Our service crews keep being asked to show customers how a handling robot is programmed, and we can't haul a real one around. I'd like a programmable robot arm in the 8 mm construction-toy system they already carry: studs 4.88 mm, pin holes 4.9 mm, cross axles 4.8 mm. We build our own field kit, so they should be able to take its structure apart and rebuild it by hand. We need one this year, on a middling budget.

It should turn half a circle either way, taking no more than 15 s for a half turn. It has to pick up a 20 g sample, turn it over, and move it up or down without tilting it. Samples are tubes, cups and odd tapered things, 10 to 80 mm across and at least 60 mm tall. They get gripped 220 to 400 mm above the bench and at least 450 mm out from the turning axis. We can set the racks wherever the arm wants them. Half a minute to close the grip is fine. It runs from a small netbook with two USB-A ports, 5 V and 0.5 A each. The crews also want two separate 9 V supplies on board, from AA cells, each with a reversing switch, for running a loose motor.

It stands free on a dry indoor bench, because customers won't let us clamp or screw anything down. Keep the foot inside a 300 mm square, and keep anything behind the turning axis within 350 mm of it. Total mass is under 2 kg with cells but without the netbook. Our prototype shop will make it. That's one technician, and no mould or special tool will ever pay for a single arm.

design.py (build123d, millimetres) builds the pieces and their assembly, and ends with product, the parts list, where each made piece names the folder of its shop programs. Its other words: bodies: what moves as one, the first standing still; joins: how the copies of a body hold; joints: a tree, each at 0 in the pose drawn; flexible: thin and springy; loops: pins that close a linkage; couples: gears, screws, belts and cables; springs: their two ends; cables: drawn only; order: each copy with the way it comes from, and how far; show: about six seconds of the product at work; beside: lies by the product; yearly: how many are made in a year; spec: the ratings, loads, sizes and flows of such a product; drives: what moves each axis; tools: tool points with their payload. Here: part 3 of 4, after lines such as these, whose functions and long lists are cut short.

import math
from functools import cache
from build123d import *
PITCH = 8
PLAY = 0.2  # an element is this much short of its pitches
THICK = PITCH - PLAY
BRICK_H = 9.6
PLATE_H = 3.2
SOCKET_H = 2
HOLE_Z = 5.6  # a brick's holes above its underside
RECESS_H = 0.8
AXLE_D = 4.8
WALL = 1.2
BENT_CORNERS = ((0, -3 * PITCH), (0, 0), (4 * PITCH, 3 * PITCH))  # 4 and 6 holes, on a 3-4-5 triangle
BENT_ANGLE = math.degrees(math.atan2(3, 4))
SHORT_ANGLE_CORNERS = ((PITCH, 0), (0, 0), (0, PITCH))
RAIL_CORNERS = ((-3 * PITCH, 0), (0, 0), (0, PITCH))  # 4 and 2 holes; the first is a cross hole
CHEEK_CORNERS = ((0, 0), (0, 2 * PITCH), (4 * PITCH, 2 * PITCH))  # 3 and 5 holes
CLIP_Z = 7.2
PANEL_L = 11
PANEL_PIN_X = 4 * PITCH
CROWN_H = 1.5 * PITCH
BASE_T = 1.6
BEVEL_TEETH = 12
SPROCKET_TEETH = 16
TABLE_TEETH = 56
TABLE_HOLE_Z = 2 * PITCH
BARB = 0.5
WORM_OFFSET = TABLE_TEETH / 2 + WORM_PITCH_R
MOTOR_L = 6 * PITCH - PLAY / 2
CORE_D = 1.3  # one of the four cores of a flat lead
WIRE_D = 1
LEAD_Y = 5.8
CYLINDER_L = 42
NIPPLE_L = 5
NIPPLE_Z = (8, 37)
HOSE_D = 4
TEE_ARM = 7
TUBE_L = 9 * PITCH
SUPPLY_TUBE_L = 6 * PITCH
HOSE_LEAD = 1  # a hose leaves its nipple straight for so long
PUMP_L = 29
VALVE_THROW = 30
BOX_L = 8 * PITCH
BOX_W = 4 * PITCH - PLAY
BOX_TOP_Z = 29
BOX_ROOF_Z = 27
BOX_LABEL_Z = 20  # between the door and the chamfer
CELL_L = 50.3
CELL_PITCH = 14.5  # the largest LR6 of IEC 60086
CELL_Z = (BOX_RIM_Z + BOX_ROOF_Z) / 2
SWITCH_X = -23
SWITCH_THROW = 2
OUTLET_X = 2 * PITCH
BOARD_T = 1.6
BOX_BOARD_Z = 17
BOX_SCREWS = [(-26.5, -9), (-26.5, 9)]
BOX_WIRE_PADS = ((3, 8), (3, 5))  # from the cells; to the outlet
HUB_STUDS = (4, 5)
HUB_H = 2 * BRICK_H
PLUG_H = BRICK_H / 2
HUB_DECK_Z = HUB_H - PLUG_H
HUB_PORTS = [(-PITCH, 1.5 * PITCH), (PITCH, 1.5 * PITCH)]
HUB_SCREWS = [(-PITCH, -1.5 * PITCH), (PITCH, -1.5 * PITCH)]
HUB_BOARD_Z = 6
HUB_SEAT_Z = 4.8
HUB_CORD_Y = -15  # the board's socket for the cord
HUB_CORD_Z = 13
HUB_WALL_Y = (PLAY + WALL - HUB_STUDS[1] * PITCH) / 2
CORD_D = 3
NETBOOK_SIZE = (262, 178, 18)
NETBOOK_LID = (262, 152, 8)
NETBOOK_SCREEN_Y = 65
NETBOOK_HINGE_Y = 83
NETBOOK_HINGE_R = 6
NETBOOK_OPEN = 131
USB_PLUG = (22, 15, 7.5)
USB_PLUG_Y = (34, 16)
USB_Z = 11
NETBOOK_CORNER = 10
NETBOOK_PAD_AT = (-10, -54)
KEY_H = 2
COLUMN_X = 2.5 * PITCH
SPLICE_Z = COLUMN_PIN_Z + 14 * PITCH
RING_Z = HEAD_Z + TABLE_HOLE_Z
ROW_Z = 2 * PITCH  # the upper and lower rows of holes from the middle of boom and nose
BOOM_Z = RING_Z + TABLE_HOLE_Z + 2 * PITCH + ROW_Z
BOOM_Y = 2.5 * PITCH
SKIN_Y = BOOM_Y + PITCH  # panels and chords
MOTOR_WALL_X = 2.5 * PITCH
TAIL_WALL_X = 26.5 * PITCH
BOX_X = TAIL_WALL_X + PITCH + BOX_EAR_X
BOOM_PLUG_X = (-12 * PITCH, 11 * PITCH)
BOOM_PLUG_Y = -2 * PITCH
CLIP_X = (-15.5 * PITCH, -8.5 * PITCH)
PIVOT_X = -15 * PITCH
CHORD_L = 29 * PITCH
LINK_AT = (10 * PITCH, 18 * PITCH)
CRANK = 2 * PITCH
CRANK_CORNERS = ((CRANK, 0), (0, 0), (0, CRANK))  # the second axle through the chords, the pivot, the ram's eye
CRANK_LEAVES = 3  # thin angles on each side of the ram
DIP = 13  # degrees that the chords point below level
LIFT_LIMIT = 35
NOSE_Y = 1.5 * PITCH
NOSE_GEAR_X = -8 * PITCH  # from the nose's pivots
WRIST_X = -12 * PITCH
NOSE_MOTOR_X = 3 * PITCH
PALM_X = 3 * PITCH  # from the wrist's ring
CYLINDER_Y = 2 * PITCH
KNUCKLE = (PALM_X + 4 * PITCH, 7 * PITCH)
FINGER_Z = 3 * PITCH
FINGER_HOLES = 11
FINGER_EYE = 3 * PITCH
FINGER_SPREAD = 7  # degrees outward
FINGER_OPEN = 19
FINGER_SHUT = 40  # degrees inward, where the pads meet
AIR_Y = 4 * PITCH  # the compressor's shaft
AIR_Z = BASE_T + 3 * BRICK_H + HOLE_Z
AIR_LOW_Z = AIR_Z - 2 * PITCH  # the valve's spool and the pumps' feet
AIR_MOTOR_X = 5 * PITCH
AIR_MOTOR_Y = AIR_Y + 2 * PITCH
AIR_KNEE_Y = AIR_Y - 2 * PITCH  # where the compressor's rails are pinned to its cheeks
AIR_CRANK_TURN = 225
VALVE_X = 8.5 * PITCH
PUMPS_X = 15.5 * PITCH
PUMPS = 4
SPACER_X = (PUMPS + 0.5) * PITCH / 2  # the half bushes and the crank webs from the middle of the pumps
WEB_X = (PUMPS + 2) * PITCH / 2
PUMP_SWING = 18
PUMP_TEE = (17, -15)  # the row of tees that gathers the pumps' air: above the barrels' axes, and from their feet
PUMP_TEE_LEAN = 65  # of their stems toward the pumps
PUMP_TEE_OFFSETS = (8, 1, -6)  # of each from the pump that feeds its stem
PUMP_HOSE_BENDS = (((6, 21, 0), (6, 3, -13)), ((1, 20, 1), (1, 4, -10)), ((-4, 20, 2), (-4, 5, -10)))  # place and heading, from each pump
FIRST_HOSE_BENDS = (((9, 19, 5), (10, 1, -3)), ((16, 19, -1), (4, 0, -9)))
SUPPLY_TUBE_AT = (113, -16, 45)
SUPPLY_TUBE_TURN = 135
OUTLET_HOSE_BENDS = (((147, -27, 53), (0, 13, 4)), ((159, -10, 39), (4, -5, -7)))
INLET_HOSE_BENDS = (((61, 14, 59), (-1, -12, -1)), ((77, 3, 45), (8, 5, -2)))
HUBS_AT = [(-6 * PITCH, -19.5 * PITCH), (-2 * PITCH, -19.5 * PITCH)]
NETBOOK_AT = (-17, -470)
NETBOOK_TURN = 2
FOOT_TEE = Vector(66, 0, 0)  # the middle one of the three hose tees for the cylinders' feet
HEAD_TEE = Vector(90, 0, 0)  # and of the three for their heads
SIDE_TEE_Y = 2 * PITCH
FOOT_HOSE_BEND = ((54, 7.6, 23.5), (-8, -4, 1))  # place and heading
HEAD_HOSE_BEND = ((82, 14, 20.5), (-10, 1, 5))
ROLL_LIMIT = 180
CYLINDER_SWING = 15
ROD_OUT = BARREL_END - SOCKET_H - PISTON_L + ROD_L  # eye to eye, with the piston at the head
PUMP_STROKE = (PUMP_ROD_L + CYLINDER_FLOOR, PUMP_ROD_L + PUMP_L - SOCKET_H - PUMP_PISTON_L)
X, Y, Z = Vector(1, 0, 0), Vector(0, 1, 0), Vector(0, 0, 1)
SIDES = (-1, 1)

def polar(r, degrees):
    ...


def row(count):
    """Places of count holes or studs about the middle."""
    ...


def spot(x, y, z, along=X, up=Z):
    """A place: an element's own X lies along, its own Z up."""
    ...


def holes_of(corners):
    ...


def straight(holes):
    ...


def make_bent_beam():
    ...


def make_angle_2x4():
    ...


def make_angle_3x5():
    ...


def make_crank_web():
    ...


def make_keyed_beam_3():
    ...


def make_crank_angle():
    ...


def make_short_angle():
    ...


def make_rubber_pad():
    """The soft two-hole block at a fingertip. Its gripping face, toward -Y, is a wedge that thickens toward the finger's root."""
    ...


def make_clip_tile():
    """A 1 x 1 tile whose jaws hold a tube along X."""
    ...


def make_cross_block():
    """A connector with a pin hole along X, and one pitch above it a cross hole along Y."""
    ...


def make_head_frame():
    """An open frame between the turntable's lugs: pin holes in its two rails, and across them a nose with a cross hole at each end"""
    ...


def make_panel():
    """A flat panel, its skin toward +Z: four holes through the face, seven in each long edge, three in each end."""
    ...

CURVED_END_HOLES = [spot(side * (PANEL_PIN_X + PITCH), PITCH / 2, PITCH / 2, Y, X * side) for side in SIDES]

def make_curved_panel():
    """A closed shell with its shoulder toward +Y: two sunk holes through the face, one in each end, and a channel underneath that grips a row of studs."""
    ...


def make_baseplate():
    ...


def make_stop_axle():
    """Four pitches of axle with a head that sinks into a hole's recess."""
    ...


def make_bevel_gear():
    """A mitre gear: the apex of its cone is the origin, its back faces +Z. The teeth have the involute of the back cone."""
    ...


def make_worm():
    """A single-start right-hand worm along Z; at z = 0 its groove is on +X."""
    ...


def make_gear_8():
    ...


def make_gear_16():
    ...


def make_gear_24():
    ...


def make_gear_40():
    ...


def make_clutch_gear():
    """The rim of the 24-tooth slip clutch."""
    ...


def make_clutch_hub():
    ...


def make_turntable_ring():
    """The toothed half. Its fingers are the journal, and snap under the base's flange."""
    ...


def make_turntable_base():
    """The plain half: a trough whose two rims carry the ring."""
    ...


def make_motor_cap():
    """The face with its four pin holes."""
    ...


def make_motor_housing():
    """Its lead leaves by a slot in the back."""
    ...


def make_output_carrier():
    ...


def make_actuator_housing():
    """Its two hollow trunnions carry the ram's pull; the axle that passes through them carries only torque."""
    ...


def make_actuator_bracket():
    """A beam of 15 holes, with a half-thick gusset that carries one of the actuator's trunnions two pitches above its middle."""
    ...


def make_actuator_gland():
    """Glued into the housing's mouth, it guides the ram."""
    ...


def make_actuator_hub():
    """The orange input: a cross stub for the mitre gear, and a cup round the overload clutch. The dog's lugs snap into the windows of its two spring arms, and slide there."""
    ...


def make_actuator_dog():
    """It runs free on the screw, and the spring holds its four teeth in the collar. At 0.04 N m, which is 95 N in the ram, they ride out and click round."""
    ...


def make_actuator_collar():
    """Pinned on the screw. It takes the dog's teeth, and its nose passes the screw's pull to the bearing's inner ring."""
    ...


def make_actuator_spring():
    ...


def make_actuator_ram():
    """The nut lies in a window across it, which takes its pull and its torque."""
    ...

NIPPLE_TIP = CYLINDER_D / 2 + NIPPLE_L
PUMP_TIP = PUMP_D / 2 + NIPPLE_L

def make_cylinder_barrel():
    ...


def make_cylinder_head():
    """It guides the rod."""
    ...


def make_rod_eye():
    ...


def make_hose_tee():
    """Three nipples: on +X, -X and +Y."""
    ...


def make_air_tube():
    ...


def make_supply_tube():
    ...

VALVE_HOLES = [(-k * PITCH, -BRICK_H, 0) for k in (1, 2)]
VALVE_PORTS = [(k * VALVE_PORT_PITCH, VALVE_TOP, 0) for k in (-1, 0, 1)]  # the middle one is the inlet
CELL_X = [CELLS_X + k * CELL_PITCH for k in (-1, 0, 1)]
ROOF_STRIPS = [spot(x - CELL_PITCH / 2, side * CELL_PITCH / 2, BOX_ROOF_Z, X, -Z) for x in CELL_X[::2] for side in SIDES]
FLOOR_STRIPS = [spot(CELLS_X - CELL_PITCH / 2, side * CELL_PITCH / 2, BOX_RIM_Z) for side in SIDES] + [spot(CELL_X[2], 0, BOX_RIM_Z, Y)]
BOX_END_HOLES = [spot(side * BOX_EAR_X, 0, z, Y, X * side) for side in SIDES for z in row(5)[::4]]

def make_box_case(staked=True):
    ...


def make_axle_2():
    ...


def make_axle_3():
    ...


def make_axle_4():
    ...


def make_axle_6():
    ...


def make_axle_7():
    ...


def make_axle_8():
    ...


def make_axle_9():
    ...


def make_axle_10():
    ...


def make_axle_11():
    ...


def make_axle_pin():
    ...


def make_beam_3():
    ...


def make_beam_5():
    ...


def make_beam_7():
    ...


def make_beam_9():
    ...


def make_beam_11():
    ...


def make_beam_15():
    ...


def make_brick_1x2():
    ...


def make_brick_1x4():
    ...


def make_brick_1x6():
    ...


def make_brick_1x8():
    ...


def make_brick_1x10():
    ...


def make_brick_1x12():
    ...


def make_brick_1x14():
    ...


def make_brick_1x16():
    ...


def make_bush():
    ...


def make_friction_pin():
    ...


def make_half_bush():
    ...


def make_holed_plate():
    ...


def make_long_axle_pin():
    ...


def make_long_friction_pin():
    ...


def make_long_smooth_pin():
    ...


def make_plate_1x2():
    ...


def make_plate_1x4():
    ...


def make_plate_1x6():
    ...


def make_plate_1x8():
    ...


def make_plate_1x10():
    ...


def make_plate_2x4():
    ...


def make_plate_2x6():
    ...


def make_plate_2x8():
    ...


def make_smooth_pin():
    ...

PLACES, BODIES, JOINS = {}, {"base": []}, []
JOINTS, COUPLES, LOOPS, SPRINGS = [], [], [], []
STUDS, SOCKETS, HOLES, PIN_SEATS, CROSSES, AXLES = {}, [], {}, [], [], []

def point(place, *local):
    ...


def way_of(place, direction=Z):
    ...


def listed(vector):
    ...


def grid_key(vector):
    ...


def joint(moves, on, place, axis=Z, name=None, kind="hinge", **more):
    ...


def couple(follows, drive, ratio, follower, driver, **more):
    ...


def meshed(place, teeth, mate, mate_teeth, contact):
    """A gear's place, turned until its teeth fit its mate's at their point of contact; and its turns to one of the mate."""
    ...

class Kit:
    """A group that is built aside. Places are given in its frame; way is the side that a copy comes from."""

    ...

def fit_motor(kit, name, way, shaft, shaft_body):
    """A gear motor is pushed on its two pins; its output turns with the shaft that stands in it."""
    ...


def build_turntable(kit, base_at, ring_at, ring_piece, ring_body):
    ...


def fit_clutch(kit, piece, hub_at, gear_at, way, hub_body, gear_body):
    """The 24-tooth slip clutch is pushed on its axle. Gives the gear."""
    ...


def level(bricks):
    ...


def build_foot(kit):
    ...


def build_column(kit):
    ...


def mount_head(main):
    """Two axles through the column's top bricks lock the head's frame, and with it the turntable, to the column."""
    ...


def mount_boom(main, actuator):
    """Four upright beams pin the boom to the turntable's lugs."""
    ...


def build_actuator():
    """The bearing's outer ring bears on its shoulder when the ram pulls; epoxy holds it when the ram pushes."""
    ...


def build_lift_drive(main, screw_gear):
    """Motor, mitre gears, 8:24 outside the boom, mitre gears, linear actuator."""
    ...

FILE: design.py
def build_truss_side(side):
    """One side of the parallelogram: two chords, each two long beams and a splice, and two links between them."""
    kit, out, name = Kit(f"truss side {side:+}", "lower chords"), Y * side, "front" if side < 0 else "back"
    for frame, body in ((LOWER_CHORD, "lower chords"), (UPPER_CHORD, f"upper chord {name}")):
        chord, splice = Kit(f"{body} {side:+}", body, frame), 15 * PITCH
        chord.beam(9, "yellow", Pos(splice, 0, side * (SKIN_Y + PITCH)), Z)
        chord.pins([(splice + k * PITCH, 0, side * 4 * PITCH) for k in (-4, -1, 0, 4)], Z * -side)
        for x in (7 * PITCH, CHORD_L - 7 * PITCH):
            chord.beam(15, "yellow", Pos(x, 0, side * SKIN_Y), Z * -side)
        chord.pins([(x, 0, side * 3 * PITCH) for x in LINK_AT], Z * -side, "Smooth pin" if frame is LOWER_CHORD else "Axle pin")
        kit.take(chord, out)
        for k, x in enumerate(LINK_AT if frame is LOWER_CHORD else ()):
            foot, link = frame * Pos(x, 0, side * BOOM_Y), f"link {name} {k + 1}"
            kit.beam(5, "yellow", spot(*foot.position + Z * ROW_Z, Z, Y), -out, body=link)
            joint(link, "lower chords", foot, range=[-high for high in LIFT_RANGE[::-1]])
            LOOPS.append({"between": [link, f"upper chord {name}"], "at": listed(foot.position + Z * 2 * ROW_Z), "axis": listed(Y)})
    joint(body, "boom", UPPER_CHORD * Pos(0, 0, side * SKIN_Y), range=LIFT_RANGE)
    LOOPS.append({"between": [body, "nose"], "at": listed(point(UPPER_CHORD, CHORD_L, 0, side * SKIN_Y)), "axis": listed(Y)})
    return kit


def build_crank(main):
    """A block of thin angles on the lower chords' two axles; a third axle through their uprights takes the ram's eye."""
    main.beam(3, "yellow", LOWER_CHORD * Pos(CRANK / 2, 0, 0), -X, 3 * PITCH, "lower chords")
    for leaf in range(CRANK_LEAVES):
        for side in SIDES:
            main.keyed("Thin angle 3x3", LOWER_CHORD * Pos(0, 0, side * (leaf + 1.5) * PITCH / 2), -X, 3 * PITCH, "lower chords", CRANK_CORNERS)
    main.axle(4, LOWER_CHORD * Pos(0, CRANK, 0), -Y, "lower chords")


def pin_chords(main):
    for side in SIDES:
        stop_axle = NOSE * spot(0, side * 2 * PITCH, ROW_Z, X, Y * side)
        collar = main.put("Half bush", stop_axle * Pos(0, 0, -1.25 * PITCH), X, 2 * PITCH, "nose")
        JOINS.append([collar, main.put("Axle 4 with stop", stop_axle, Y * side, 4 * PITCH, "nose"), "press"])
        main.keyed("Bush yellow", LOWER_CHORD * Pos(CRANK, 0, side * BOOM_Y), -X, body="lower chords")
    for x in (0, CRANK):
        main.axle(10, LOWER_CHORD * Pos(x, 0, 0), -Y, "lower chords")
        for side in SIDES:
            main.keyed("Bush grey", LOWER_CHORD * Pos(x, 0, side * (SKIN_Y + PITCH)), Y * side, body="lower chords")


def build_roof(side):
    """Half of the nose's roof: a curved panel, with a cross block pinned to its front end."""
    kit, lug_x = Kit(f"roof {side:+}", "nose", NOSE), WRIST_X + TABLE_HOLE_Z
    place = spot(-PANEL_PIN_X, 0, ROW_Z - HOLE_Z + BRICK_H, X * side)
    panel = kit.holed(kit.put("Curved panel 3x11", place, Z), place, [hole.position for hole in CURVED_END_HOLES])
    kit.studded(panel, place * Pos(0, NOSE_Y, 0), PANEL_L - 1, 1, CROWN_H)
    block = Pos(lug_x, side * PITCH / 2, WORM_OFFSET - PITCH)
    kit.pins([point(block, PITCH / 2, 0, 0)], -X)
    kit.holed(kit.keyed("Cross block", block, -X, crosses=[(0, 0, PITCH)]), block, [(0, 0, 0)])
    return kit


def build_worm_bearing(kit):
    """An axle through the roof's cross blocks keys two beams that carry the worm; two upright beams tie it down in its mesh."""
    lug_x = WRIST_X + TABLE_HOLE_Z
    for side in SIDES:
        kit.take(build_roof(side), Z)
        kit.keyed("Keyed beam 3", spot(lug_x - PITCH, side * NOSE_Y, WORM_OFFSET, X, Y), Z, crosses=straight(3)[1:])
        kit.pins([(lug_x, side * 2 * PITCH, ROW_Z)], Y * side)
        kit.beam(3, "yellow", spot(lug_x, side * (NOSE_Y + PITCH), ROW_Z + PITCH, Z, Y), Y * side)
    kit.axle(6, spot(lug_x, 0, WORM_OFFSET, X, Y), -Y)


def build_nose():
    """The wrist's drive: motor, mitre gears, 40:24 with a slip clutch, chain, worm on the turntable."""
    kit = Kit("nose", "nose", NOSE)
    low, middle, high = (z - HOLE_Z for z in (-ROW_Z, 0, ROW_Z))
    lug_x, bearing_x, cone = WRIST_X + TABLE_HOLE_Z, NOSE_GEAR_X + 1.5 * PITCH, BEVEL_TEETH / 2
    worm_shaft = spot(WRIST_X, 0, WORM_OFFSET, -Z, Y)
    chain_at = spot(WRIST_X, SKIN_Y, WORM_OFFSET, Vector(NOSE_GEAR_X - WRIST_X, 0, ROW_Z - WORM_OFFSET), Y)
    clutch_shaft = spot(NOSE_GEAR_X, 0, ROW_Z, way_of(chain_at, X), Y) * Rot(0, 0, 180 / SPROCKET_TEETH)
    wheel_shaft, wheel_ratio = meshed(spot(NOSE_GEAR_X, 0, -ROW_Z, X, Y), 40, clutch_shaft, 24, Vector(NOSE_GEAR_X, 0, PITCH / 2))
    motor_shaft, motor_ratio = meshed(spot(NOSE_GEAR_X, 0, -ROW_Z, Y, X), BEVEL_TEETH, wheel_shaft, BEVEL_TEETH, Vector(NOSE_GEAR_X + cone, cone, -ROW_Z))
    ties = (NOSE_MOTOR_X - PITCH, bearing_x + PITCH / 2)
    kit.plate(2, 4, "yellow", spot(ties[0], 0, low - PLATE_H, Y))
    kit.brick(4, "black", spot(NOSE_MOTOR_X - PITCH / 2, 0, low, Y))
    for y in (-NOSE_Y, NOSE_Y):
        kit.brick(4, "yellow", spot(0, y, low))
        kit.plate(1, 4, "yellow", spot(-3 * PITCH, y, low - PLATE_H), -Z)
        kit.brick(8, "yellow", spot(-7 * PITCH, y, low))
    kit.plate(2, 4, "yellow", spot(ties[1], 0, low - PLATE_H, Y), -Z)
    kit.brick(2, "black", spot(bearing_x, 0, low, Y))
    motor_gear = kit.keyed("Bevel gear 12", motor_shaft, -X, body="roll motor shaft", crosses=[(0, 0, cone)])
    kit.axle(11, motor_shaft * Pos(0, 0, 6 * PITCH), X, "roll motor shaft", "grey")
    wheel_bevel = kit.keyed("Bevel gear 12", wheel_shaft, -X, 4 * PITCH, "roll wheel")
    kit.axle(8, wheel_shaft, -Y, "roll wheel")
    for x in ties:
        kit.plate(2, 4, "yellow", spot(x, 0, low + BRICK_H, Y))
    for y in (-NOSE_Y, NOSE_Y):
        kit.plate(1, 10, "yellow", spot(-2 * PITCH, y, middle - PLATE_H))
    wrist, centre = Kit("wrist", "nose", NOSE), spot(WRIST_X, 0, 0, Y, -X)
    ring = build_turntable(wrist, spot(WRIST_X, 0, 0, Z, -X), centre, "Turntable ring black", "claw")
    for side in SIDES:
        wrist.pins([(lug_x, side * 2 * PITCH, 0)], Y * -side)
        wrist.brick(12, "yellow", spot(-5 * PITCH, side * NOSE_Y, middle), Y * -side)
    kit.take(wrist, Z)
    for y in (-NOSE_Y, NOSE_Y):
        kit.plate(1, 10, "yellow", spot(-5 * PITCH, y, middle + BRICK_H), layers=2)
        kit.brick(12, "yellow", spot(-5 * PITCH, y, high))
    for side in SIDES:
        kit.panel(spot(-PANEL_PIN_X, side * (NOSE_Y + PITCH), 0, X, Y * side), Y * side)
        kit.pins([(0, side * 3 * PITCH, -ROW_Z)], Y * side, "Long smooth pin", -1)
    build_worm_bearing(kit)
    worm = kit.keyed("Worm", worm_shaft, Z, body="roll worm")
    kit.axle(7, worm_shaft * Pos(0, 0, PITCH / 2), Y, "roll worm")
    for side in SIDES:
        kit.keyed("Bush grey", worm_shaft * Pos(0, 0, side * BOOM_Y), Y * side, 2 * PITCH, "roll worm")
    kit.axle(8, clutch_shaft, -Y, "roll clutch")
    sprockets = [kit.keyed("Gear 16", shaft * Pos(0, 0, SKIN_Y), Y, body=body) for shaft, body in ((clutch_shaft, "roll clutch"), (worm_shaft, "roll worm"))]
    chain = kit.put("Chain", chain_at, Y)
    kit.steps[-1] = {"put": [chain], "in_place": "opened"}
    clutch_at = clutch_shaft * Pos(0, 0, -SKIN_Y)
    clutch = fit_clutch(kit, "Clutch gear 24", clutch_at, clutch_at, -Y, "roll clutch", "roll clutch")
    wheel = kit.keyed("Gear 40", wheel_shaft * Pos(0, 0, -SKIN_Y), -Y, body="roll wheel")
    kit.keyed("Bush grey", wheel_shaft * Pos(0, 0, SKIN_Y), Y, body="roll wheel")
    kit.pins([(NOSE_MOTOR_X, y, -ROW_Z) for y in (-PITCH, PITCH)], X)
    joint("nose", "lower chords", LOWER_CHORD * Pos(CHORD_L, 0, 0), range=[-high for high in LIFT_RANGE[::-1]])
    joint("claw", "nose", NOSE * centre, name="roll", range=[-ROLL_LIMIT, ROLL_LIMIT])
    for body, shaft, axis in (("roll worm", worm_shaft, Z), ("roll clutch", clutch_shaft, Z), ("roll wheel", wheel_shaft, Z), ("roll motor shaft", motor_shaft, -Z)):
        joint(body, "nose", NOSE * shaft, axis)
    couple("roll worm", "roll", -TABLE_TEETH, worm, ring)
    COUPLES.append({"follows": "roll clutch", "drive": "roll worm", "between": sprockets, "belt": chain})
    couple("roll wheel", "roll clutch", wheel_ratio, wheel, clutch)
    couple("roll motor shaft", "roll wheel", -motor_ratio, motor_gear, wheel_bevel)
    fit_motor(kit, "roll", X, motor_shaft, "roll motor shaft")
    kit.take(build_claw(), -X, 4 * PITCH)
    for y in (-PITCH, PITCH):
        kit.axle(7, spot(WRIST_X - TABLE_HOLE_Z, y, 0), Z, "claw")
        for side in SIDES:
            kit.keyed("Half bush", spot(WRIST_X - TABLE_HOLE_Z, y, side * 3.25 * PITCH), Z * side, body="claw")
    return kit


def finger_frames(side, tier, spread=FINGER_SPREAD):
    """In the claw's frame: a finger's root, its cylinder's foot, and the cylinder's length."""
    root = Pos(KNUCKLE[0], side * KNUCKLE[1], tier * FINGER_Z) * Rot(0, 0, side * spread)
    foot = Vector(PALM_X, side * CYLINDER_Y, tier * FINGER_Z)
    reach = point(root, FINGER_EYE, 0, 0) - foot
    return root, spot(*foot, Z * side, reach), reach.length


def finger_name(side, tier):
    return f"{'upper' if tier > 0 else 'lower'} {'front' if side > 0 else 'back'}"


def fit_cylinder(kit, name, foot, length):
    """A finger's cylinder is pushed on the pin in its rod's eye."""
    place, body, rod_body = kit.frame.inverse() * foot, f"{name} cylinder", f"{name} rod"
    barrel = kit.put("Cylinder barrel", place, Z, 3 * PITCH, body)
    head = kit.put("Cylinder head", place, None, body=body)
    rod = kit.put("Piston rod", place * Pos(0, 0, length), None, body=rod_body)
    rod_eye = kit.put("Rod eye", place * Pos(0, 0, length), None, body=rod_body)
    JOINS.extend([[rod_eye, rod, "press"], [head, barrel, "weld"]])  # both as it is sold
    joint(body, "claw", foot, X, range=[-CYLINDER_SWING, CYLINDER_SWING])
    joint(rod_body, body, foot * Pos(0, 0, CYLINDER_L), kind="slide", range=[ROD_SHUT, round(ROD_OUT - length, 1)])
    MOTORS[rod_body] = [barrel, rod]


def build_finger(side, tier):
    """Two beams round a rubber pad and the eye of the finger's own cylinder."""
    name, (root, foot, length) = finger_name(side, tier), finger_frames(side, tier)
    kit, tip = Kit(f"{name} finger", f"{name} finger", CLAW * root), (FINGER_HOLES - 1) * PITCH
    joint(kit.body, "claw", kit.frame, Z * -side, range=[FINGER_SPREAD - FINGER_OPEN, FINGER_SPREAD + FINGER_SHUT])
    LOOPS.append({"between": [f"{name} rod", kit.body], "at": listed(point(kit.frame, FINGER_EYE, 0, 0)), "axis": listed(Z)})
    kit.beam(FINGER_HOLES, "yellow", Pos(tip / 2, 0, -PITCH), Z, piece="Finger beam 11")
    kit.pins([(x, 0, -PITCH / 2) for x in (PITCH, tip - 2 * PITCH)], Z, "Long friction pin")
    kit.pins([(FINGER_EYE, 0, -PITCH / 2)], Z, "Long axle pin")
    fit_cylinder(kit, name, CLAW * foot, length)
    kit.keyed("Finger pad", Pos(tip - PITCH / 2, 0, 0) * Rot(90 - 90 * side, 0, 0), Z, crosses=[(x, 0, 0) for x in row(2)])  # its wedge faces the other finger
    for x in (tip - PITCH, tip):
        kit.axle(3, Pos(x, 0, 0), Z, colour="grey")
    kit.beam(FINGER_HOLES, "yellow", Pos(tip / 2, 0, PITCH), Z, piece="Finger beam 11")
    return kit


def build_claw():
    """Two bent arms between cross beams; upright axles carry the cylinders' feet and the fingers' roots."""
    kit = Kit("claw", "claw", CLAW)
    kit.beam(9, "black", spot(PALM_X, 0, -PITCH, Y), Z)
    kit.pins([(PALM_X, side * 4 * PITCH, -PITCH / 2) for side in SIDES], Z, "Long friction pin")
    for side in SIDES:
        arm = spot(PALM_X, side * 4 * PITCH, 0, X, Z * side)
        kit.holed(kit.keyed("Bent beam 4x6", arm, Z, 2 * PITCH, crosses=BENT_CORNERS[::2]), arm, holes_of(BENT_CORNERS))
    kit.beam(9, "black", spot(PALM_X, 0, PITCH, Y), Z)
    for side in SIDES:
        kit.axle(9, Pos(PALM_X, side * CYLINDER_Y, 0), Z)
        for tier in SIDES:
            kit.keyed("Thin angle 2x2", spot(PALM_X, side * PITCH, tier * 1.75 * PITCH, Y * side, Z * side), Z * tier, 3 * PITCH, crosses=SHORT_ANGLE_CORNERS)
        kit.axle(4, Pos(PALM_X, side * PITCH, 0), Z)
    for side in SIDES:
        knuckle = Pos(KNUCKLE[0], side * KNUCKLE[1], 0) * Rot(0, 0, side * BENT_ANGLE)
        for tier in SIDES:
            kit.keyed("Bush yellow", knuckle * Pos(0, 0, tier * PITCH), Z * tier)
            kit.keyed("Half bush", Pos(PALM_X, side * CYLINDER_Y, tier * 2.25 * PITCH), Z * tier, 3 * PITCH)
            kit.take(build_finger(side, tier), Z * tier, 3 * PITCH)
            kit.keyed("Bush black", knuckle * Pos(0, 0, tier * FINGER_Z), Y * side)
        kit.axle(9, knuckle, Z)
    for side in SIDES:
        for tier in SIDES:
            kit.keyed("Bush yellow", Pos(PALM_X, side * CYLINDER_Y, tier * 4 * PITCH), Z * tier)
    for middle in (FOOT_TEE, HEAD_TEE):  # each tee hangs in its three hoses
        kit.put("Hose tee", spot(*middle, Y), X)
        for side in SIDES:
            kit.put("Hose tee", spot(*middle + Y * side * SIDE_TEE_Y, Z, X * side), X)
    return kit


def build_battery_box(side):
    name = f"{'front' if side < 0 else 'back'} battery"
    kit = Kit(f"{name} box", "boom", BOXES[side])
    case = kit.holed(kit.put("Battery case", Location(), Z), Location(), [hole.position for hole in BOX_END_HOLES])
    JOINS.append([kit.put("Battery outlet", Pos(OUTLET_X, 0, BOX_TOP_Z), Z), case, "glue"])
    JOINS.append([kit.put("Battery label", spot(0, side * BOX_W / 2, BOX_LABEL_Z, X * -side, Y * side), Y * side), case, "glue"])
    JOINS.extend([case, kit.put("Contact strip", place, None if k else -Z, BOX_L), "stake"] for k, place in enumerate(ROOF_STRIPS))
    card, switch_at = Kit(f"{name} board", "boom", kit.frame), Pos(SWITCH_X, 0, BOX_BOARD_Z + BOARD_T)
    pcb = card.put("Switch board", Pos(SWITCH_X, 0, BOX_BOARD_Z), Z)
    switch = card.put("Slide switch", switch_at, Z)
    lever = card.put("Slide switch lever", switch_at, None, body=f"{name} switch")
    kit.take(card, -Z, BOX_L)
    for k, (x, y) in enumerate(BOX_SCREWS):
        kit.put("Screw", spot(x, y, BOX_BOARD_Z, X, -Z), None if k else -Z, BOX_L)
    slider = kit.put("Battery slider", Pos(SWITCH_X, 0, BOX_TOP_Z + PLAY / 2), Z, body=f"{name} switch")
    joint(f"{name} switch", "boom", kit.frame * switch_at, X, kind="slide", range=[-SWITCH_THROW, SWITCH_THROW], holds_by=[lever, switch])
    lid = Kit(f"{name} cover", "boom", kit.frame)
    cover = lid.put("Battery cover", Location(), Z)
    JOINS.extend([cover, lid.put("Contact strip", place, None if k else Z, BOX_L), "stake"] for k, place in enumerate(FLOOR_STRIPS))
    for x, end in ((x, end) for x in CELL_X for end in SIDES):
        plus = Z * end * (-1 if x == CELL_X[1] else 1)
        lid.put("Cell", spot(x, end * CELL_PITCH / 2, CELL_Z, Y, plus) * Pos(0, 0, -CELL_L / 2), Z, BOX_L)
    kit.take(lid, -Z, BOX_L)
    JOINS.extend([[switch, pcb, "solder"], [slider, lever, "press"], [cover, case, "snap"]])
    return kit


def build_valve():
    """The valve is pinned to a low brick, and carries the slip clutch on a short axle."""
    kit, stand = Kit("valve stand", "base"), spot(VALVE_X - PITCH, AIR_MOTOR_Y, BASE_T, Y)
    kit.plate(1, 4, "dark grey", stand)
    kit.brick(4, "dark grey", stand * Pos(0, 0, PLATE_H))
    kit.pins([point(VALVE_AT, x, y, PITCH / 2) for x, y, _ in VALVE_HOLES], X)
    valve = kit.holed(kit.put("Valve", VALVE_AT, X), VALVE_AT, VALVE_HOLES)
    spool = kit.keyed("Valve spool", VALVE_AT, None, body="valve")
    kit.axle(2, VALVE_AT * Pos(0, 0, -PITCH / 2), X, "valve")
    joint("valve", "base", VALVE_AT, range=[-VALVE_THROW, VALVE_THROW], holds_by=[spool, valve])  # the clutch drags it to a stop and then slips
    return kit


def fit_pump_side(main, side, colour, rail_colour, sill_studs):
    """One side of the compressor: a cheek for the crankshaft and a rail for the pumps' feet, pinned together and to a pier. The rail lies on a sill, and the cheek on a wall."""
    kit, inside = Kit(f"compressor side {side:+}", "base"), X * -side
    rail_x, cheek_x, pier_x = (PUMPS_X + side * (WEB_X + k * PITCH) for k in range(3))
    cheek, rail = (spot(x, AIR_KNEE_Y, AIR_LOW_Z, Y, X) for x in (cheek_x, rail_x))
    sill = spot(rail_x, PUMP_FOOT[0] + (sill_studs / 2 - 1) * PITCH, BASE_T, Y)
    main.brick(sill_studs, rail_colour, sill)
    main.plate(1, sill_studs, rail_colour, sill * Pos(0, 0, BRICK_H))
    for layer in range(3):
        main.brick(4, colour, spot(cheek_x, AIR_Y + PITCH, level(layer), Y))
    kit.brick(2, colour, spot(pier_x, AIR_KNEE_Y, level(0), Y))
    kit.plate(1, 2, colour, spot(pier_x, AIR_KNEE_Y, level(1), Y))
    kit.brick(2, colour, spot(pier_x, AIR_KNEE_Y, AIR_LOW_Z - HOLE_Z, Y))
    kit.pins([((pier_x + cheek_x) / 2, AIR_KNEE_Y, AIR_LOW_Z)], inside, "Long friction pin")
    kit.holed(kit.put(f"Angle beam 3x5 {colour}", cheek, inside, 2 * PITCH), cheek, holes_of(CHEEK_CORNERS))
    kit.pins([((cheek_x + rail_x) / 2, AIR_KNEE_Y, AIR_LOW_Z + PITCH)], inside)
    kit.holed(kit.keyed(f"Angle beam 2x4 {rail_colour}", rail, inside, crosses=RAIL_CORNERS[:1]), rail, holes_of(RAIL_CORNERS))
    main.take(kit, Z, 5 * PITCH)


def build_pump_bank(shaft):
    """Four pumps side by side on one crank pin."""
    kit, pin = Kit("pump bank", "compressor"), shaft * Pos(PITCH, 0, PUMPS_X)
    kit.axle(PUMPS + 3, pin, X)
    joint("compressor", "base", shaft * Pos(0, 0, PUMPS_X))
    for k, foot in enumerate(PUMP_FEET, 1):
        kit.put("Pump", foot, X, 6 * PITCH, f"pump {k}")
        kit.put("Pump plunger", foot * Pos(0, 0, PUMP_REACH.length), None, body=f"plunger {k}")
        joint(f"pump {k}", "base", foot, X, range=[-PUMP_SWING, PUMP_SWING])
        joint(f"plunger {k}", f"pump {k}", foot * Pos(0, 0, PUMP_L), kind="slide", range=[round(end - PUMP_REACH.length, 1) for end in PUMP_STROKE])
        LOOPS.append({"between": [f"plunger {k}", "compressor"], "at": listed(point(foot, 0, 0, PUMP_REACH.length)), "axis": listed(X)})
    for side in SIDES:
        kit.keyed("Half bush black", pin * Pos(0, 0, side * SPACER_X), X * side, 2 * PITCH)
        kit.keyed("Crank web", pin * Pos(-PITCH / 2, 0, side * WEB_X), X * side, crosses=straight(2))
    return kit

def build_air_unit(kit):
    """One motor cranks four pumps through 8:24, and by a slip clutch throws the valve toward the way that it runs."""
    shaft = spot(0, AIR_Y, AIR_Z, Y, X) * Rot(0, 0, AIR_CRANK_TURN)
    clutch_shaft, clutch_ratio = meshed(spot(0, AIR_Y, AIR_LOW_Z, Y, X), 24, shaft, 8, Vector(0, AIR_Y, AIR_Z - PITCH / 2))
    motor_shaft, motor_ratio = meshed(spot(0, AIR_MOTOR_Y, AIR_Z, Y, X), 8, shaft, 24, Vector(0, AIR_MOTOR_Y - PITCH / 2, AIR_Z))
    clutch_at, gears_at = Pos(0, 0, VALVE_X + PITCH), Pos(0, 0, VALVE_X + 2 * PITCH)
    stand = build_valve()
    clutch = fit_clutch(stand, "Clutch gear 24 dark grey", VALVE_AT * Pos(0, 0, -PITCH), clutch_shaft * clutch_at, X, "valve", "valve clutch")
    kit.take(stand, Z, 3 * PITCH)
    fit_pump_side(kit, -1, "dark grey", "grey", 4)
    pinion = kit.keyed("Gear 8", shaft * clutch_at, Z, body="compressor")
    wheel = kit.keyed("Gear 24 tan", shaft * gears_at, Z, 3 * PITCH, "compressor")
    kit.axle(4, shaft * Pos(0, 0, PUMPS_X - WEB_X - 1.5 * PITCH), X, "compressor")
    kit.take(build_pump_bank(shaft), X)
    fit_pump_side(kit, 1, "black", "black", 6)
    kit.axle(2, shaft * Pos(0, 0, PUMPS_X + WEB_X + PITCH / 2), X, "compressor")
    for side in SIDES:
        kit.keyed("Half bush black", spot(PUMPS_X + side * SPACER_X, *PUMP_FOOT, Y, X), -Y)
    kit.axle(PUMPS + 3, spot(PUMPS_X, *PUMP_FOOT, Y, X), X)
    for layer in range(4):
        kit.brick(4, "dark grey", spot(AIR_MOTOR_X + PITCH / 2, AIR_MOTOR_Y, level(layer), Y))
    motor_gear = kit.keyed("Gear 8", motor_shaft * gears_at, Y, 2 * PITCH, "compressor motor shaft")
    kit.axle(8, motor_shaft * Pos(0, 0, AIR_MOTOR_X + 3 * PITCH), -X, "compressor motor shaft")
    kit.pins([(AIR_MOTOR_X, AIR_MOTOR_Y + y, AIR_Z) for y in (-PITCH, PITCH)], -X)
    fit_motor(kit, "compressor", -X, motor_shaft, "compressor motor shaft")
    for place in PUMP_TEES:  # the tees and the tube hang in their hoses, and swing with the pumps
        kit.put("Hose tee black", place, Z, body=LAST_PUMP)
    kit.put("Supply tube", SUPPLY_TUBE, Z, body=LAST_PUMP)
    joint("valve clutch", "base", clutch_shaft * clutch_at)
    couple("valve clutch", "compressor", clutch_ratio, clutch, pinion)
    joint("compressor motor shaft", "base", motor_shaft * Pos(0, 0, AIR_MOTOR_X))
    couple("compressor motor shaft", "compressor", motor_ratio, motor_gear, wheel)


def build_hub(k, place):
    kit = Kit(f"hub {k}", "base", place)
    kit.studded(kit.put("Hub base", Location(), Z), Location(), *HUB_STUDS, HUB_H)
    kit.put("Hub board", Pos(0, 0, HUB_BOARD_Z), Z)
    kit.put("Cord grommet", Pos(0, HUB_WALL_Y, HUB_CORD_Z), Z)
    cover = kit.put("Hub cover", Location(), Z, HUB_H)
    STUDS.update({grid_key(point(place, x, y, HUB_DECK_Z)): cover for x in row(HUB_STUDS[0]) for y in row(HUB_STUDS[1])})
    for i, (x, y) in enumerate(HUB_SCREWS):
        kit.put("Screw", spot(x, y, HUB_SEAT_Z, X, -Z), None if i else -Z, 2 * PITCH)
    return kit


def build_netbook():
    kit = Kit("netbook", "base", NETBOOK)
    lid_at = Pos(0, NETBOOK_HINGE_Y, NETBOOK_SIZE[2]) * Rot(180 - NETBOOK_OPEN, 0, 0) * Rot(0, 180, 0) * Pos(0, NETBOOK_HINGE_R, 0)
    base = kit.put("Netbook", Location(), Z)
    kit.put("Netbook lid", lid_at, None)
    kit.put("Netbook screen", lid_at * Pos(0, NETBOOK_SCREEN_Y, KEY_H - NETBOOK_LID[2] / 2), None)
    kit.put("Netbook button", Pos(NETBOOK_PAD_AT[0], NETBOOK_CORNER - NETBOOK_SIZE[1] / 2, NETBOOK_SIZE[2]), None)
    JOINS.extend([kit.put("USB plug", Pos(NETBOOK_SIZE[0] / 2, y, USB_Z), X, 2 * PITCH), base, "press"] for y in USB_PLUG_Y)  # the sockets' springs hold them
    return kit


BOOM = Pos(0, 0, BOOM_Z)
LOWER_CHORD, UPPER_CHORD = (spot(PIVOT_X, 0, BOOM_Z + z, -X, Y) * Rot(0, 0, -DIP) for z in (-ROW_Z, ROW_Z))
RAM_EYE = point(LOWER_CHORD, 0, CRANK, 0)
ACTUATOR_AT = spot(-PITCH, 0, BOOM_Z, Y, RAM_EYE - point(BOOM, -PITCH, 0, 0))
LIFT_RANGE = [DIP - LIFT_LIMIT, DIP + LIFT_LIMIT]
NOSE = Pos(point(LOWER_CHORD, CHORD_L, 0, 0) + Z * ROW_Z)
CLAW = NOSE * spot(WRIST_X, 0, 0, -X)
ROD_SHUT = math.ceil(finger_frames(1, 1, -FINGER_SHUT)[2] - finger_frames(1, 1)[2])
BOXES = {side: BOOM * Pos(BOX_X, side * 2 * PITCH, 0) for side in SIDES}
HUBS = [Pos(x, y, BASE_T) for x, y in HUBS_AT]
NETBOOK = Pos(*NETBOOK_AT) * Rot(0, 0, NETBOOK_TURN)
VALVE_AT = spot(VALVE_X, AIR_Y, AIR_LOW_Z, -Y, -X)
PUMP_FOOT = (AIR_KNEE_Y + RAIL_CORNERS[0][0], AIR_LOW_Z)
CRANK_PIN = (AIR_Y + polar(PITCH, AIR_CRANK_TURN)[0], AIR_Z + polar(PITCH, AIR_CRANK_TURN)[1])
PUMP_REACH = Vector(0, *CRANK_PIN) - Vector(0, *PUMP_FOOT)
PUMPS_AT = spot(PUMPS_X, *PUMP_FOOT, -X, PUMP_REACH)
PUMP_FEET = [PUMPS_AT * Pos(x, 0, 0) for x in row(PUMPS)[::-1]]
PUMP_TEES = [foot * Pos(x, *PUMP_TEE) * Rot(PUMP_TEE_LEAN, 0, 0) for foot, x in zip(PUMP_FEET[1:], PUMP_TEE_OFFSETS)]
LAST_PUMP = f"pump {PUMPS}"
SUPPLY_TUBE = spot(*SUPPLY_TUBE_AT, Z, Vector(polar(1, SUPPLY_TUBE_TURN)))
MOTOR_AT = {
    "slew": spot(WORM_OFFSET, 4 * PITCH, RING_Z, X, -Y),
    "lift": BOOM * spot(MOTOR_WALL_X + PITCH / 2, 0, 0, -Y, -X),
    "roll": NOSE * spot(NOSE_MOTOR_X, 0, -ROW_Z, -Y, -X),
    "compressor": spot(AIR_MOTOR_X, AIR_MOTOR_Y, AIR_Z, Y, X),
}
MOTORS = {}


def build():
    main = Kit("arm", "base")
    build_foot(main)
    build_air_unit(main)
    build_column(main)
    mount_head(main)
    main.body = "boom"
    joint("lower chords", "boom", LOWER_CHORD, name="lift", range=LIFT_RANGE)
    actuator, screw_gear = build_actuator()
    mount_boom(main, actuator)
    build_lift_drive(main, screw_gear)
    build_crank(main)
    main.pins([(TAIL_WALL_X + PITCH / 2, y, BOOM_Z + z) for y in (-2 * PITCH, 2 * PITCH) for z in (-ROW_Z, ROW_Z)], X)
    main.take(build_battery_box(-1), X)  # one box before the arm and one after it keep the boom near its balance
    main.take(build_nose(), -X)
    for side in SIDES:
        main.pins([(PIVOT_X, side * 3 * PITCH, BOOM_Z + ROW_Z)], Y * side, "Smooth pin")
        main.take(build_truss_side(side), Y * side)
    pin_chords(main)
    main.take(build_battery_box(1), X)
    main.body = "base"
    for k, place in enumerate(HUBS, 1):
        main.take(build_hub(k, place), Z, 3 * PITCH)
        for x, y in HUB_PORTS:
            main.plugs(place * Pos(x, y, HUB_DECK_Z), 1)
    main.take(build_netbook(), Z)
    return main.steps


ORDER = build()


# ======== Leads, hoses and wires. A way is a list of (body, point)
def way(body, *points, frame=Location()):
    return [(body, point(frame, at)) for at in points]


def headings(route):
    """At each point the direction of the circle through it and its neighbours; square to the ends."""
    steps = [b - a for (_, a), (_, b) in zip(route, route[1:])]
    between = [(a.normalized() * b.length + b.normalized() * a.length).normalized() for a, b in zip(steps, steps[1:])]
    ends = [steps[0].normalized(), steps[-1].normalized()]
    return [ends[0], *between, ends[1]] if len(route) < 4 else [ends[0], ends[0], *between[1:-1], ends[1], ends[1]]


def cable(d, route, finish="black rubber"):
    return {"d": d, "finish": finish, "through": [[body, listed(at), listed(heading)] for (body, at), heading in zip(route, headings(route))]}


def flat_lead(route, across):
    """Four cores side by side; across gives the direction of the lead's width at each point."""
    sides = [(side - heading * side.dot(heading)).normalized() for side, heading in zip(across, headings(route), strict=True)]
    return [cable(CORE_D, [(body, at + side * CORE_D * k) for (body, at), side in zip(route, sides)]) for k in (-1.5, -0.5, 0.5, 1.5)]


def from_port(k):
    """Out of the plug on the hubs' k-th port."""
    x, y = HUB_PORTS[k % 2]
    return way("base", (x, y + THICK, HUB_DECK_Z + PLUG_H / 2), (x, y + 1.5 * PITCH, HUB_DECK_Z + PLUG_H / 2), frame=HUBS[k // 2])


def into_motor(name, body):
    """The lead is the motor's own: its two inner cores feed the brushes, and the outer two, the supply, end blind."""
    return way(body, (0, LEAD_Y, -MOTOR_L - SOCKET_H), (0, LEAD_Y, WALL - MOTOR_L), frame=MOTOR_AT[name])


def boom_plug(k, layer, side):
    """Out of one of the two plugs stacked under the boom."""
    z = -ROW_Z - HOLE_Z - PLATE_H - (layer + 0.5) * PLUG_H
    return way("boom", (BOOM_PLUG_X[k] + side * THICK, BOOM_PLUG_Y, z), (BOOM_PLUG_X[k] + side * 1.5 * PITCH, BOOM_PLUG_Y, z), frame=BOOM)


def column_plug(layer, side):
    y = -COLUMN_X - PLATE_H - (layer + 0.5) * PLUG_H
    return way("base", (2 * PITCH, y, SPLICE_Z + side * THICK), (2 * PITCH, y, SPLICE_Z + side * 1.25 * PITCH))


def motor_leads():
    compressor = from_port(0) + way("base", (-54, -92, 28), (-50, -64, 39), (-36, -49, 42), (-20, -37, 41), (-11, -22, 48), (-9, 0, 56), (-9, 40, 58), (-20, 56, 56), (-24, 56, 47)) + into_motor("compressor", "base")
    slew_feed = from_port(1) + way("base", (-34, -108, 28), (-15, -85, 31), (10, -72, 28), (18, -50, 40), (16, -34, 66), (16, -30, 100)) + column_plug(1, -1)[::-1]
    slew = column_plug(0, 1) + way("base", (12, -21, 153), (11.5, -6, 162), (10, 10, 184), (12, 34, 222), (28, 72, 252), (32, 92, 265)) + into_motor("slew", "base")
    lift_feed = from_port(3) + way("base", (5, -98, 30), (8, -64, 37), (6, -36, 46), (7, -17, 80), (6, -15, 150), (5.5, -8, 205)) + way("boom", (3.5, -3.5, 262), (7, -3, 281), (24, 0, 288), (56, -12, 288)) + boom_plug(1, 1, -1)[::-1]
    lift = boom_plug(1, 0, 1) + way("boom", (118, -3, 308), (100, 0, 324)) + into_motor("lift", "boom")
    roll_feed = from_port(2) + way("base", (-14, -94, 34), (-7, -48, 44), (-1, -26, 56), (0, -15, 84), (0, -14, 150), (-1.5, -8, 205)) + way("boom", (-3.5, -3.5, 262), (-7, -3, 281), (-24, 0, 288), (-56, -12, 288)) + boom_plug(0, 1, 1)[::-1]
    roll = boom_plug(0, 0, -1) + way("lower chords", (-137, -8, 276), (-152, 20, 234), (-170, 38, 207), (-199, 38, 202), (-228, 17, 232)) + way("nose", (-251, 2, 253)) + into_motor("roll", "nose")
    return [
        *flat_lead(compressor, [X] * 4 + [X - Y] * 2 + [X] * 3 + [Y] * 4),
        *flat_lead(slew_feed, [X] * 3 + [X - Y] * 2 + [X] * 5),
        *flat_lead(slew, [X] * 10),
        *flat_lead(lift_feed, [X] * 8 + [X + Y] + [Y] * 5),
        *flat_lead(lift, [Y] * 6),
        *flat_lead(roll_feed, [X] * 8 + [X + Y] + [Y] * 5),
        *flat_lead(roll, [Y] * 3 + [Y + Z] * 4 + [Y] * 3),
    ]


def port(body, frame, tip, toward):
    """Out of a nipple: its tip, and the way that it points."""
    return way(body, tip, Vector(tip) + toward * HOSE_LEAD, frame=frame)


def tee_arm(middle, toward):
    """Out of that nipple of a tee which points toward, in the claw's frame."""
    return port("claw", CLAW, middle + toward * TEE_ARM, toward)


def pump_tee_arm(k, toward):
    return port(LAST_PUMP, PUMP_TEES[k], toward * TEE_ARM, toward)


def valve_port(k):
    return port("base", VALVE_AT, Vector(VALVE_PORTS[k]) + Y * NIPPLE_L, Y)


def short_hose(start, end, *bends, frame=Location()):
    """From one port to another; bends: a place and a heading in the frame, on the first port's body."""
    first, last = cable(HOSE_D, start), cable(HOSE_D, end[::-1])
    between = [[start[0][0], listed(point(frame, at)), listed(way_of(frame, heading).normalized())] for at, heading in bends]
    return {**first, "through": [first["through"][0], *between, last["through"][-1]]}


def supply_hoses():
    """The first pump feeds the end of the row of tees, the others their stems; the rigid tube leads back over the barrels to the valve."""
    pumps = [port(f"pump {k}", foot, (0, PUMP_TIP, NIPPLE_Z[0]), Y) for k, foot in enumerate(PUMP_FEET, 1)]
    tube_in, tube_out = (port(LAST_PUMP, SUPPLY_TUBE, Z * end * SUPPLY_TUBE_L / 2, Z * end) for end in SIDES)
    return [
        short_hose(pumps[0], pump_tee_arm(0, X), *FIRST_HOSE_BENDS, frame=PUMP_FEET[0]),
        *(short_hose(pumps[k + 1], pump_tee_arm(k, Y), bend, frame=PUMP_FEET[k + 1]) for k, bend in enumerate(PUMP_HOSE_BENDS)),
        *(short_hose(pump_tee_arm(k, -X), pump_tee_arm(k + 1, X)) for k in range(len(PUMP_TEES) - 1)),
        short_hose(tube_in, pump_tee_arm(-1, -X), *OUTLET_HOSE_BENDS),
        short_hose(valve_port(1), tube_out, *INLET_HOSE_BENDS),
    ]


def claw_hoses():
    """Two trees of three tees, one to the cylinders' feet and one to their heads."""
    cables = []
    for middle, z, bend in zip((FOOT_TEE, HEAD_TEE), NIPPLE_Z, (FOOT_HOSE_BEND, HEAD_HOSE_BEND)):
        for side in SIDES:
            tee = middle + Y * side * SIDE_TEE_Y
            cables.append(short_hose(tee_arm(middle, Y * side), tee_arm(tee, Y * -side)))
            for tier in SIDES:
                cylinder = port(f"{finger_name(side, tier)} cylinder", CLAW * finger_frames(side, tier)[1], (0, NIPPLE_TIP, z), Y)
                cables.append(short_hose(tee_arm(tee, Z * tier), cylinder, [(x, side * y, tier * up) for x, y, up in bend], frame=CLAW))
    return cables


def tube_end(side, end):
    x, z = sum(CLIP_X) / 2 + end * TUBE_L / 2, BOOM_Z + ROW_Z - HOLE_Z + BRICK_H + CLIP_Z
    return way("boom", (x, side * BOOM_Y, z), (x + end * NIPPLE_L, side * BOOM_Y, z))


def hoses():
    routes = [
        valve_port(2) + way("base", (63, 22, 51), (47, 9, 61), (28, -2.5, 67), (10, -6, 86), (5.5, -7, 150), (4, -1, 205)) + way("boom", (3, 2.5, 262), (-5, 6, 292), (-23, 5, 304), (-31, 10, 319), (-33, 10.5, 332), (-41, 13.8, 343.5)) + tube_end(1, 1)[::-1],
        valve_port(0) + way("base", (68, 37, 55), (60, 29, 69), (42, 11, 74), (19, 3, 79), (3, -1, 98), (1, -6, 150), (-1, -1, 205)) + way("boom", (-3, 2.5, 262), (-9, 0, 292), (-23, -4.5, 304), (-31, -10, 319), (-33, -10.5, 332), (-41, -13.8, 343.5)) + tube_end(-1, 1)[::-1],
    ]
    loops = {1: way("boom", (-160, 18, 351)) + way("upper chord back", (-195, 10, 349), (-226, -6, 337), (-243, -30, 322), (-253, -50, 305), (-275, -52, 298), (-301, -32, 301.5)) + way("nose", (-319, -10, 289)),
             -1: way("boom", (-152, -19, 345)) + way("upper chord front", (-174, -11, 331), (-197, 10, 298), (-222, 8, 287), (-256, -10, 294)) + way("nose", (-324, 1, 279))}
    for (side, loop), tee in zip(loops.items(), (FOOT_TEE, HEAD_TEE)):
        y = -side * (HOSE_D + PLAY / 2) / 2
        inside = way("nose", (2, y, 10), (-28, y, 3), (NOSE_GEAR_X, y, 0), frame=NOSE) + way("claw", (PITCH, -y, 0), (PALM_X, -y, 0), frame=CLAW)
        bypass = way("claw", (5.5 * PITCH, -1.5 * y, HOSE_D), FOOT_TEE + Z * (HOSE_D + BARB), frame=CLAW) if tee is HEAD_TEE else []
        routes.append(tube_end(side, -1) + loop + inside + bypass + tee_arm(tee, -X)[::-1])
    return supply_hoses() + [cable(HOSE_D, route) for route in routes] + claw_hoses()


def usb_cords():
    floor, over = CORD_D / 2, 1.5 * CORD_D + PLAY
    lying = [
        [(-40, -230, floor), (40, -310, floor), (112, -366, floor), (126, -402, over), (146, -415, floor), (166, -446, floor), (187, -466, floor), (222, -448, floor), (265, -422, floor), (289, -403, over), (314, -426, floor), (318, -452, floor),
         (287, -469, floor), (252, -480, floor), (251, -442, over + CORD_D), (238, -416, floor), (190, -420, over)],
        [(-8, -226, floor), (52, -300, floor), (118, -362, floor), (124, -390, floor), (124, -430, floor), (136, -460, floor), (171, -473, floor), (210, -460, floor), (266, -427, over), (291, -362, floor), (313, -342, floor), (308, -381, floor),
         (276, -436, floor), (246, -449, over), (190, -440, over + CORD_D)],
    ]
    cords = []
    for hub, y, points in zip(HUBS, USB_PLUG_Y, lying):
        x = NETBOOK_SIZE[0] / 2 + USB_PLUG[0]
        start = way("base", (0, HUB_CORD_Y, HUB_CORD_Z), (0, -3 * PITCH, HUB_CORD_Z), frame=hub)
        cords.append(cable(CORD_D, start + way("base", *points) + way("base", (x + PITCH, y, USB_Z), (x, y, USB_Z), frame=NETBOOK)))
    return cords


def battery_wires():
    """In each box: from the two end strips to the switch board, and from it to the outlet."""
    wires, board_top, roof = [], BOX_BOARD_Z + BOARD_T, BOX_ROOF_Z - RECESS_H
    for box in BOXES.values():
        for side, colour in zip(SIDES, ("black rubber", "red plastic")):
            (x_in, y_in), (x_out, y_out) = ((SWITCH_X + x, side * y) for x, y in BOX_WIRE_PADS)
            y = side * (WIRE_D + PLAY) / 2
            wires.append(cable(WIRE_D, way("boom", (x_in, y_in, roof), (x_in, y_in, board_top), frame=box), colour))
            wires.append(cable(WIRE_D, way("boom", (x_out, y_out, board_top), (x_out, y_out, board_top + SOCKET_H), (-15, side * 2.5, roof - BARB), (-8, y, roof), (OUTLET_X - 3, y, roof),
                                           (OUTLET_X, y, BOX_TOP_Z), (OUTLET_X, y, BOX_TOP_Z + SOCKET_H), frame=box), colour))
    return wires


CABLES = motor_leads() + hoses() + usb_cords() + battery_wires()

COLOURS = {"yellow": "#f7d117", "black": "#1b1b1d", "grey": "#a3a7ab", "dark grey": "#5b5f63", "white": "#f4f4f2", "orange": "#f2661f", "blue": "#1460c8", "tan": "#d9c28f", "cream": "#efe6d2", "light grey": "#c6cacf"}
ACETAL = "acetal (POM)"
RESIN = "resin"  # pigmented; for the fine faces of studs, holes and teeth
NYLON = "PA12"  # sintered and dyed; for what springs, rubs, is staked, takes a screw or lies against a motor


def plastic(colour):
    return f"{COLOURS[colour]} plastic"


def printed(folder, colour, material=RESIN, **more):
    return {"folder": folder, "material": material, "finish": plastic(colour), **more}


def bought(name, finish, grams, material="ABS"):
    return {"bought": name, "finish": plastic(finish) if finish in COLOURS else finish, "grams": grams, "material": material}


def cross_axle(pitches, colour):
    return bought(f"cross axle {AXLE_D} x {pitches * PITCH}, for the 8 mm building system", colour, round(0.15 * pitches, 2), ACETAL)


def drive(name, rated, peak, speed):
    return {"joint": name, "by": MOTORS[name], "rated": rated, "peak": peak, "speed": speed}


def copies(piece, shape):
    return [place * shape for place in PLACES[piece]]


MOTOR = "medium DC gear motor for the 8 mm building system, planetary, 9 V, 400 rpm, 0.11 N m stalled, with lead, suppression capacitor and thermistor"
LEAD_SCREW = "lead screw Tr4x1.5, 75 long, one end plain, grooved and cross-drilled, with a greased two-flat brass nut"
CLUTCH = "slip clutch gear, 24 teeth, module 1, slips at 0.025 N m"
CYLINDER = "double-acting air cylinder with pin eyes, 12.7 bore, 3 rod, 22 stroke, 2.5 bar"
TEE = "hose tee with 3.2 mm nipples"
BUSH = "collar for a cross axle, 7.4 x 8"
HALF_BUSH = "collar for a cross axle, 7.4 x 4"
PUMP = "miniature air pump with check valves, 5.6 bore, 18 stroke, 2.5 bar"
VALVE = "3-port reversing air valve with lever, centre closed, 2.5 bar"
SWITCH = "slide switch DP3T, 11 x 6.6, 2 mm a step, 1 A"
COMPUTER = "netbook 10.1 inch with its battery, two USB ports 5 V 0.5 A"
RODS = [f"{finger_name(side, tier)} rod" for side in SIDES for tier in SIDES]

if __name__ == "__main__":
    assembly = Compound(children=[
        *copies("Axle 2 black", make_axle_2()),  # Axle 2 black
        *copies("Axle 2 yellow", make_axle_2()),  # Axle 2 yellow
        *copies("Axle 3 grey", make_axle_3()),  # Axle 3 grey
        *copies("Axle 4 black", make_axle_4()),  # Axle 4 black
        *copies("Axle 6 black", make_axle_6()),  # Axle 6 black
        *copies("Axle 7 black", make_axle_7()),  # Axle 7 black
        *copies("Axle 8 black", make_axle_8()),  # Axle 8 black
        *copies("Axle 9 black", make_axle_9()),  # Axle 9 black
        *copies("Axle 9 grey", make_axle_9()),  # Axle 9 grey
        *copies("Axle 10 black", make_axle_10()),  # Axle 10 black
        *copies("Axle 11 grey", make_axle_11()),  # Axle 11 grey
        *copies("Beam 3 yellow", make_beam_3()),  # Beam 3 yellow
        *copies("Beam 5 grey", make_beam_5()),  # Beam 5 grey
        *copies("Beam 5 yellow", make_beam_5()),  # Beam 5 yellow
        *copies("Beam 7 yellow", make_beam_7()),  # Beam 7 yellow
        *copies("Beam 9 black", make_beam_9()),  # Beam 9 black
        *copies("Beam 9 yellow", make_beam_9()),  # Beam 9 yellow
        *copies("Beam 15 yellow", make_beam_15()),  # Beam 15 yellow
        *copies("Brick 1x2 black", make_brick_1x2()),  # Brick 1x2 black
        *copies("Brick 1x2 dark grey", make_brick_1x2()),  # Brick 1x2 dark grey
        *copies("Brick 1x4 black", make_brick_1x4()),  # Brick 1x4 black
        *copies("Brick 1x4 dark grey", make_brick_1x4()),  # Brick 1x4 dark grey
        *copies("Brick 1x4 grey", make_brick_1x4()),  # Brick 1x4 grey
        *copies("Brick 1x4 yellow", make_brick_1x4()),  # Brick 1x4 yellow
        *copies("Brick 1x6 black", make_brick_1x6()),  # Brick 1x6 black
        *copies("Brick 1x6 yellow", make_brick_1x6()),  # Brick 1x6 yellow
        *copies("Brick 1x8 yellow", make_brick_1x8()),  # Brick 1x8 yellow
        *copies("Brick 1x10 grey", make_brick_1x10()),  # Brick 1x10 grey
        *copies("Brick 1x10 yellow", make_brick_1x10()),  # Brick 1x10 yellow
        *copies("Brick 1x12 yellow", make_brick_1x12()),  # Brick 1x12 yellow
        *copies("Brick 1x14 yellow", make_brick_1x14()),  # Brick 1x14 yellow
        *copies("Brick 1x16 yellow", make_brick_1x16()),  # Brick 1x16 yellow
        *copies("Plate 1x2 black", make_plate_1x2()),  # Plate 1x2 black
        *copies("Plate 1x2 dark grey", make_plate_1x2()),  # Plate 1x2 dark grey
        *copies("Plate 1x4 black", make_plate_1x4()),  # Plate 1x4 black
        *copies("Plate 1x4 dark grey", make_plate_1x4()),  # Plate 1x4 dark grey
        *copies("Plate 1x4 grey", make_plate_1x4()),  # Plate 1x4 grey
        *copies("Plate 1x4 yellow", make_plate_1x4()),  # Plate 1x4 yellow
        *copies("Plate 1x6 black", make_plate_1x6()),  # Plate 1x6 black
        *copies("Plate 1x6 yellow", make_plate_1x6()),  # Plate 1x6 yellow
        *copies("Plate 1x8 yellow", make_plate_1x8()),  # Plate 1x8 yellow
        *copies("Plate 1x10 grey", make_plate_1x10()),  # Plate 1x10 grey
        *copies("Plate 1x10 yellow", make_plate_1x10()),  # Plate 1x10 yellow
        *copies("Plate 2x4 yellow", make_plate_2x4()),  # Plate 2x4 yellow
        *copies("Plate 2x6 black", make_plate_2x6()),  # Plate 2x6 black
        *copies("Plate 2x6 yellow", make_plate_2x6()),  # Plate 2x6 yellow
        *copies("Plate 2x8 black", make_plate_2x8()),  # Plate 2x8 black
        *copies("Baseplate", make_baseplate()),  # Baseplate
        *copies("Holed plate 2x8 grey", make_holed_plate()),  # Holed plate 2x8 grey
        *copies("Panel 5x11", make_panel()),  # Panel 5x11
        *copies("Curved panel 3x11", make_curved_panel()),  # Curved panel 3x11
        *copies("Finger beam 11", make_beam_11()),  # Finger beam 11
        *copies("Bent beam 4x6", make_bent_beam()),  # Bent beam 4x6
        *copies("Angle beam 2x4 grey", make_angle_2x4()),  # Angle beam 2x4 grey
        *copies("Angle beam 2x4 black", make_angle_2x4()),  # Angle beam 2x4 black
        *copies("Angle beam 3x5 dark grey", make_angle_3x5()),  # Angle beam 3x5 dark grey
        *copies("Angle beam 3x5 black", make_angle_3x5()),  # Angle beam 3x5 black
        *copies("Keyed beam 3", make_keyed_beam_3()),  # Keyed beam 3
        *copies("Cross block", make_cross_block()),  # Cross block
        *copies("Head frame", make_head_frame()),  # Head frame
        *copies("Thin angle 2x2", make_short_angle()),  # Thin angle 2x2
        *copies("Thin angle 3x3", make_crank_angle()),  # Thin angle 3x3
        *copies("Crank web", make_crank_web()),  # Crank web
        *copies("Finger pad", make_rubber_pad()),  # Finger pad
        *copies("Clip tile", make_clip_tile()),  # Clip tile
        *copies("Friction pin", make_friction_pin()),  # Friction pin
        *copies("Smooth pin", make_smooth_pin()),  # Smooth pin
        *copies("Long friction pin", make_long_friction_pin()),  # Long friction pin
        *copies("Long smooth pin", make_long_smooth_pin()),  # Long smooth pin
        *copies("Axle pin", make_axle_pin()),  # Axle pin
        *copies("Long axle pin", make_long_axle_pin()),  # Long axle pin
        *copies("Axle 4 with stop", make_stop_axle()),  # Axle 4 with stop
        *copies("Bush grey", make_bush()),  # Bush grey
        *copies("Bush black", make_bush()),  # Bush black
        *copies("Bush yellow", make_bush()),  # Bush yellow
        *copies("Half bush", make_half_bush()),  # Half bush
        *copies("Half bush black", make_half_bush()),  # Half bush black
        *copies("Gear 8", make_gear_8()),  # Gear 8
        *copies("Gear 16", make_gear_16()),  # Gear 16
        *copies("Gear 24", make_gear_24()),  # Gear 24
        *copies("Gear 24 tan", make_gear_24()),  # Gear 24 tan
        *copies("Gear 40", make_gear_40()),  # Gear 40
        *copies("Bevel gear 12", make_bevel_gear()),  # Bevel gear 12
        *copies("Worm", make_worm()),  # Worm
        *copies("Clutch gear 24", make_clutch_gear()),  # Clutch gear 24
        *copies("Clutch gear 24 dark grey", make_clutch_gear()),  # Clutch gear 24 dark grey
        *copies("Clutch hub", make_clutch_hub()),  # Clutch hub
        *copies("Turntable base", make_turntable_base()),  # Turntable base
        *copies("Turntable ring grey", make_turntable_ring()),  # Turntable ring grey
        *copies("Turntable ring black", make_turntable_ring()),  # Turntable ring black
        *copies("Motor housing", make_motor_housing()),  # Motor housing
        *copies("Motor cap", make_motor_cap()),  # Motor cap
        *copies("Motor output carrier", make_output_carrier()),  # Motor output carrier
        *copies("Actuator housing", make_actuator_housing()),  # Actuator housing
        *copies("Actuator gland", make_actuator_gland()),  # Actuator gland
        *copies("Actuator hub", make_actuator_hub()),  # Actuator hub
        *copies("Actuator dog", make_actuator_dog()),  # Actuator dog
        *copies("Actuator collar", make_actuator_collar()),  # Actuator collar
        *copies("Actuator spring", make_actuator_spring()),  # Actuator spring
        *copies("Actuator bracket", make_actuator_bracket()),  # Actuator bracket
        *copies("Actuator ram", make_actuator_ram()),  # Actuator ram
        *copies("Cylinder barrel", make_cylinder_barrel()),  # Cylinder barrel
        *copies("Cylinder head", make_cylinder_head()),  # Cylinder head
        *copies("Rod eye", make_rod_eye()),  # Rod eye
        *copies("Hose tee", make_hose_tee()),  # Hose tee
        *copies("Hose tee black", make_hose_tee()),  # Hose tee black
        *copies("Air tube", make_air_tube()),  # Air tube
        *copies("Supply tube", make_supply_tube()),  # Supply tube
        *copies("Battery case", make_box_case()),  # Battery case
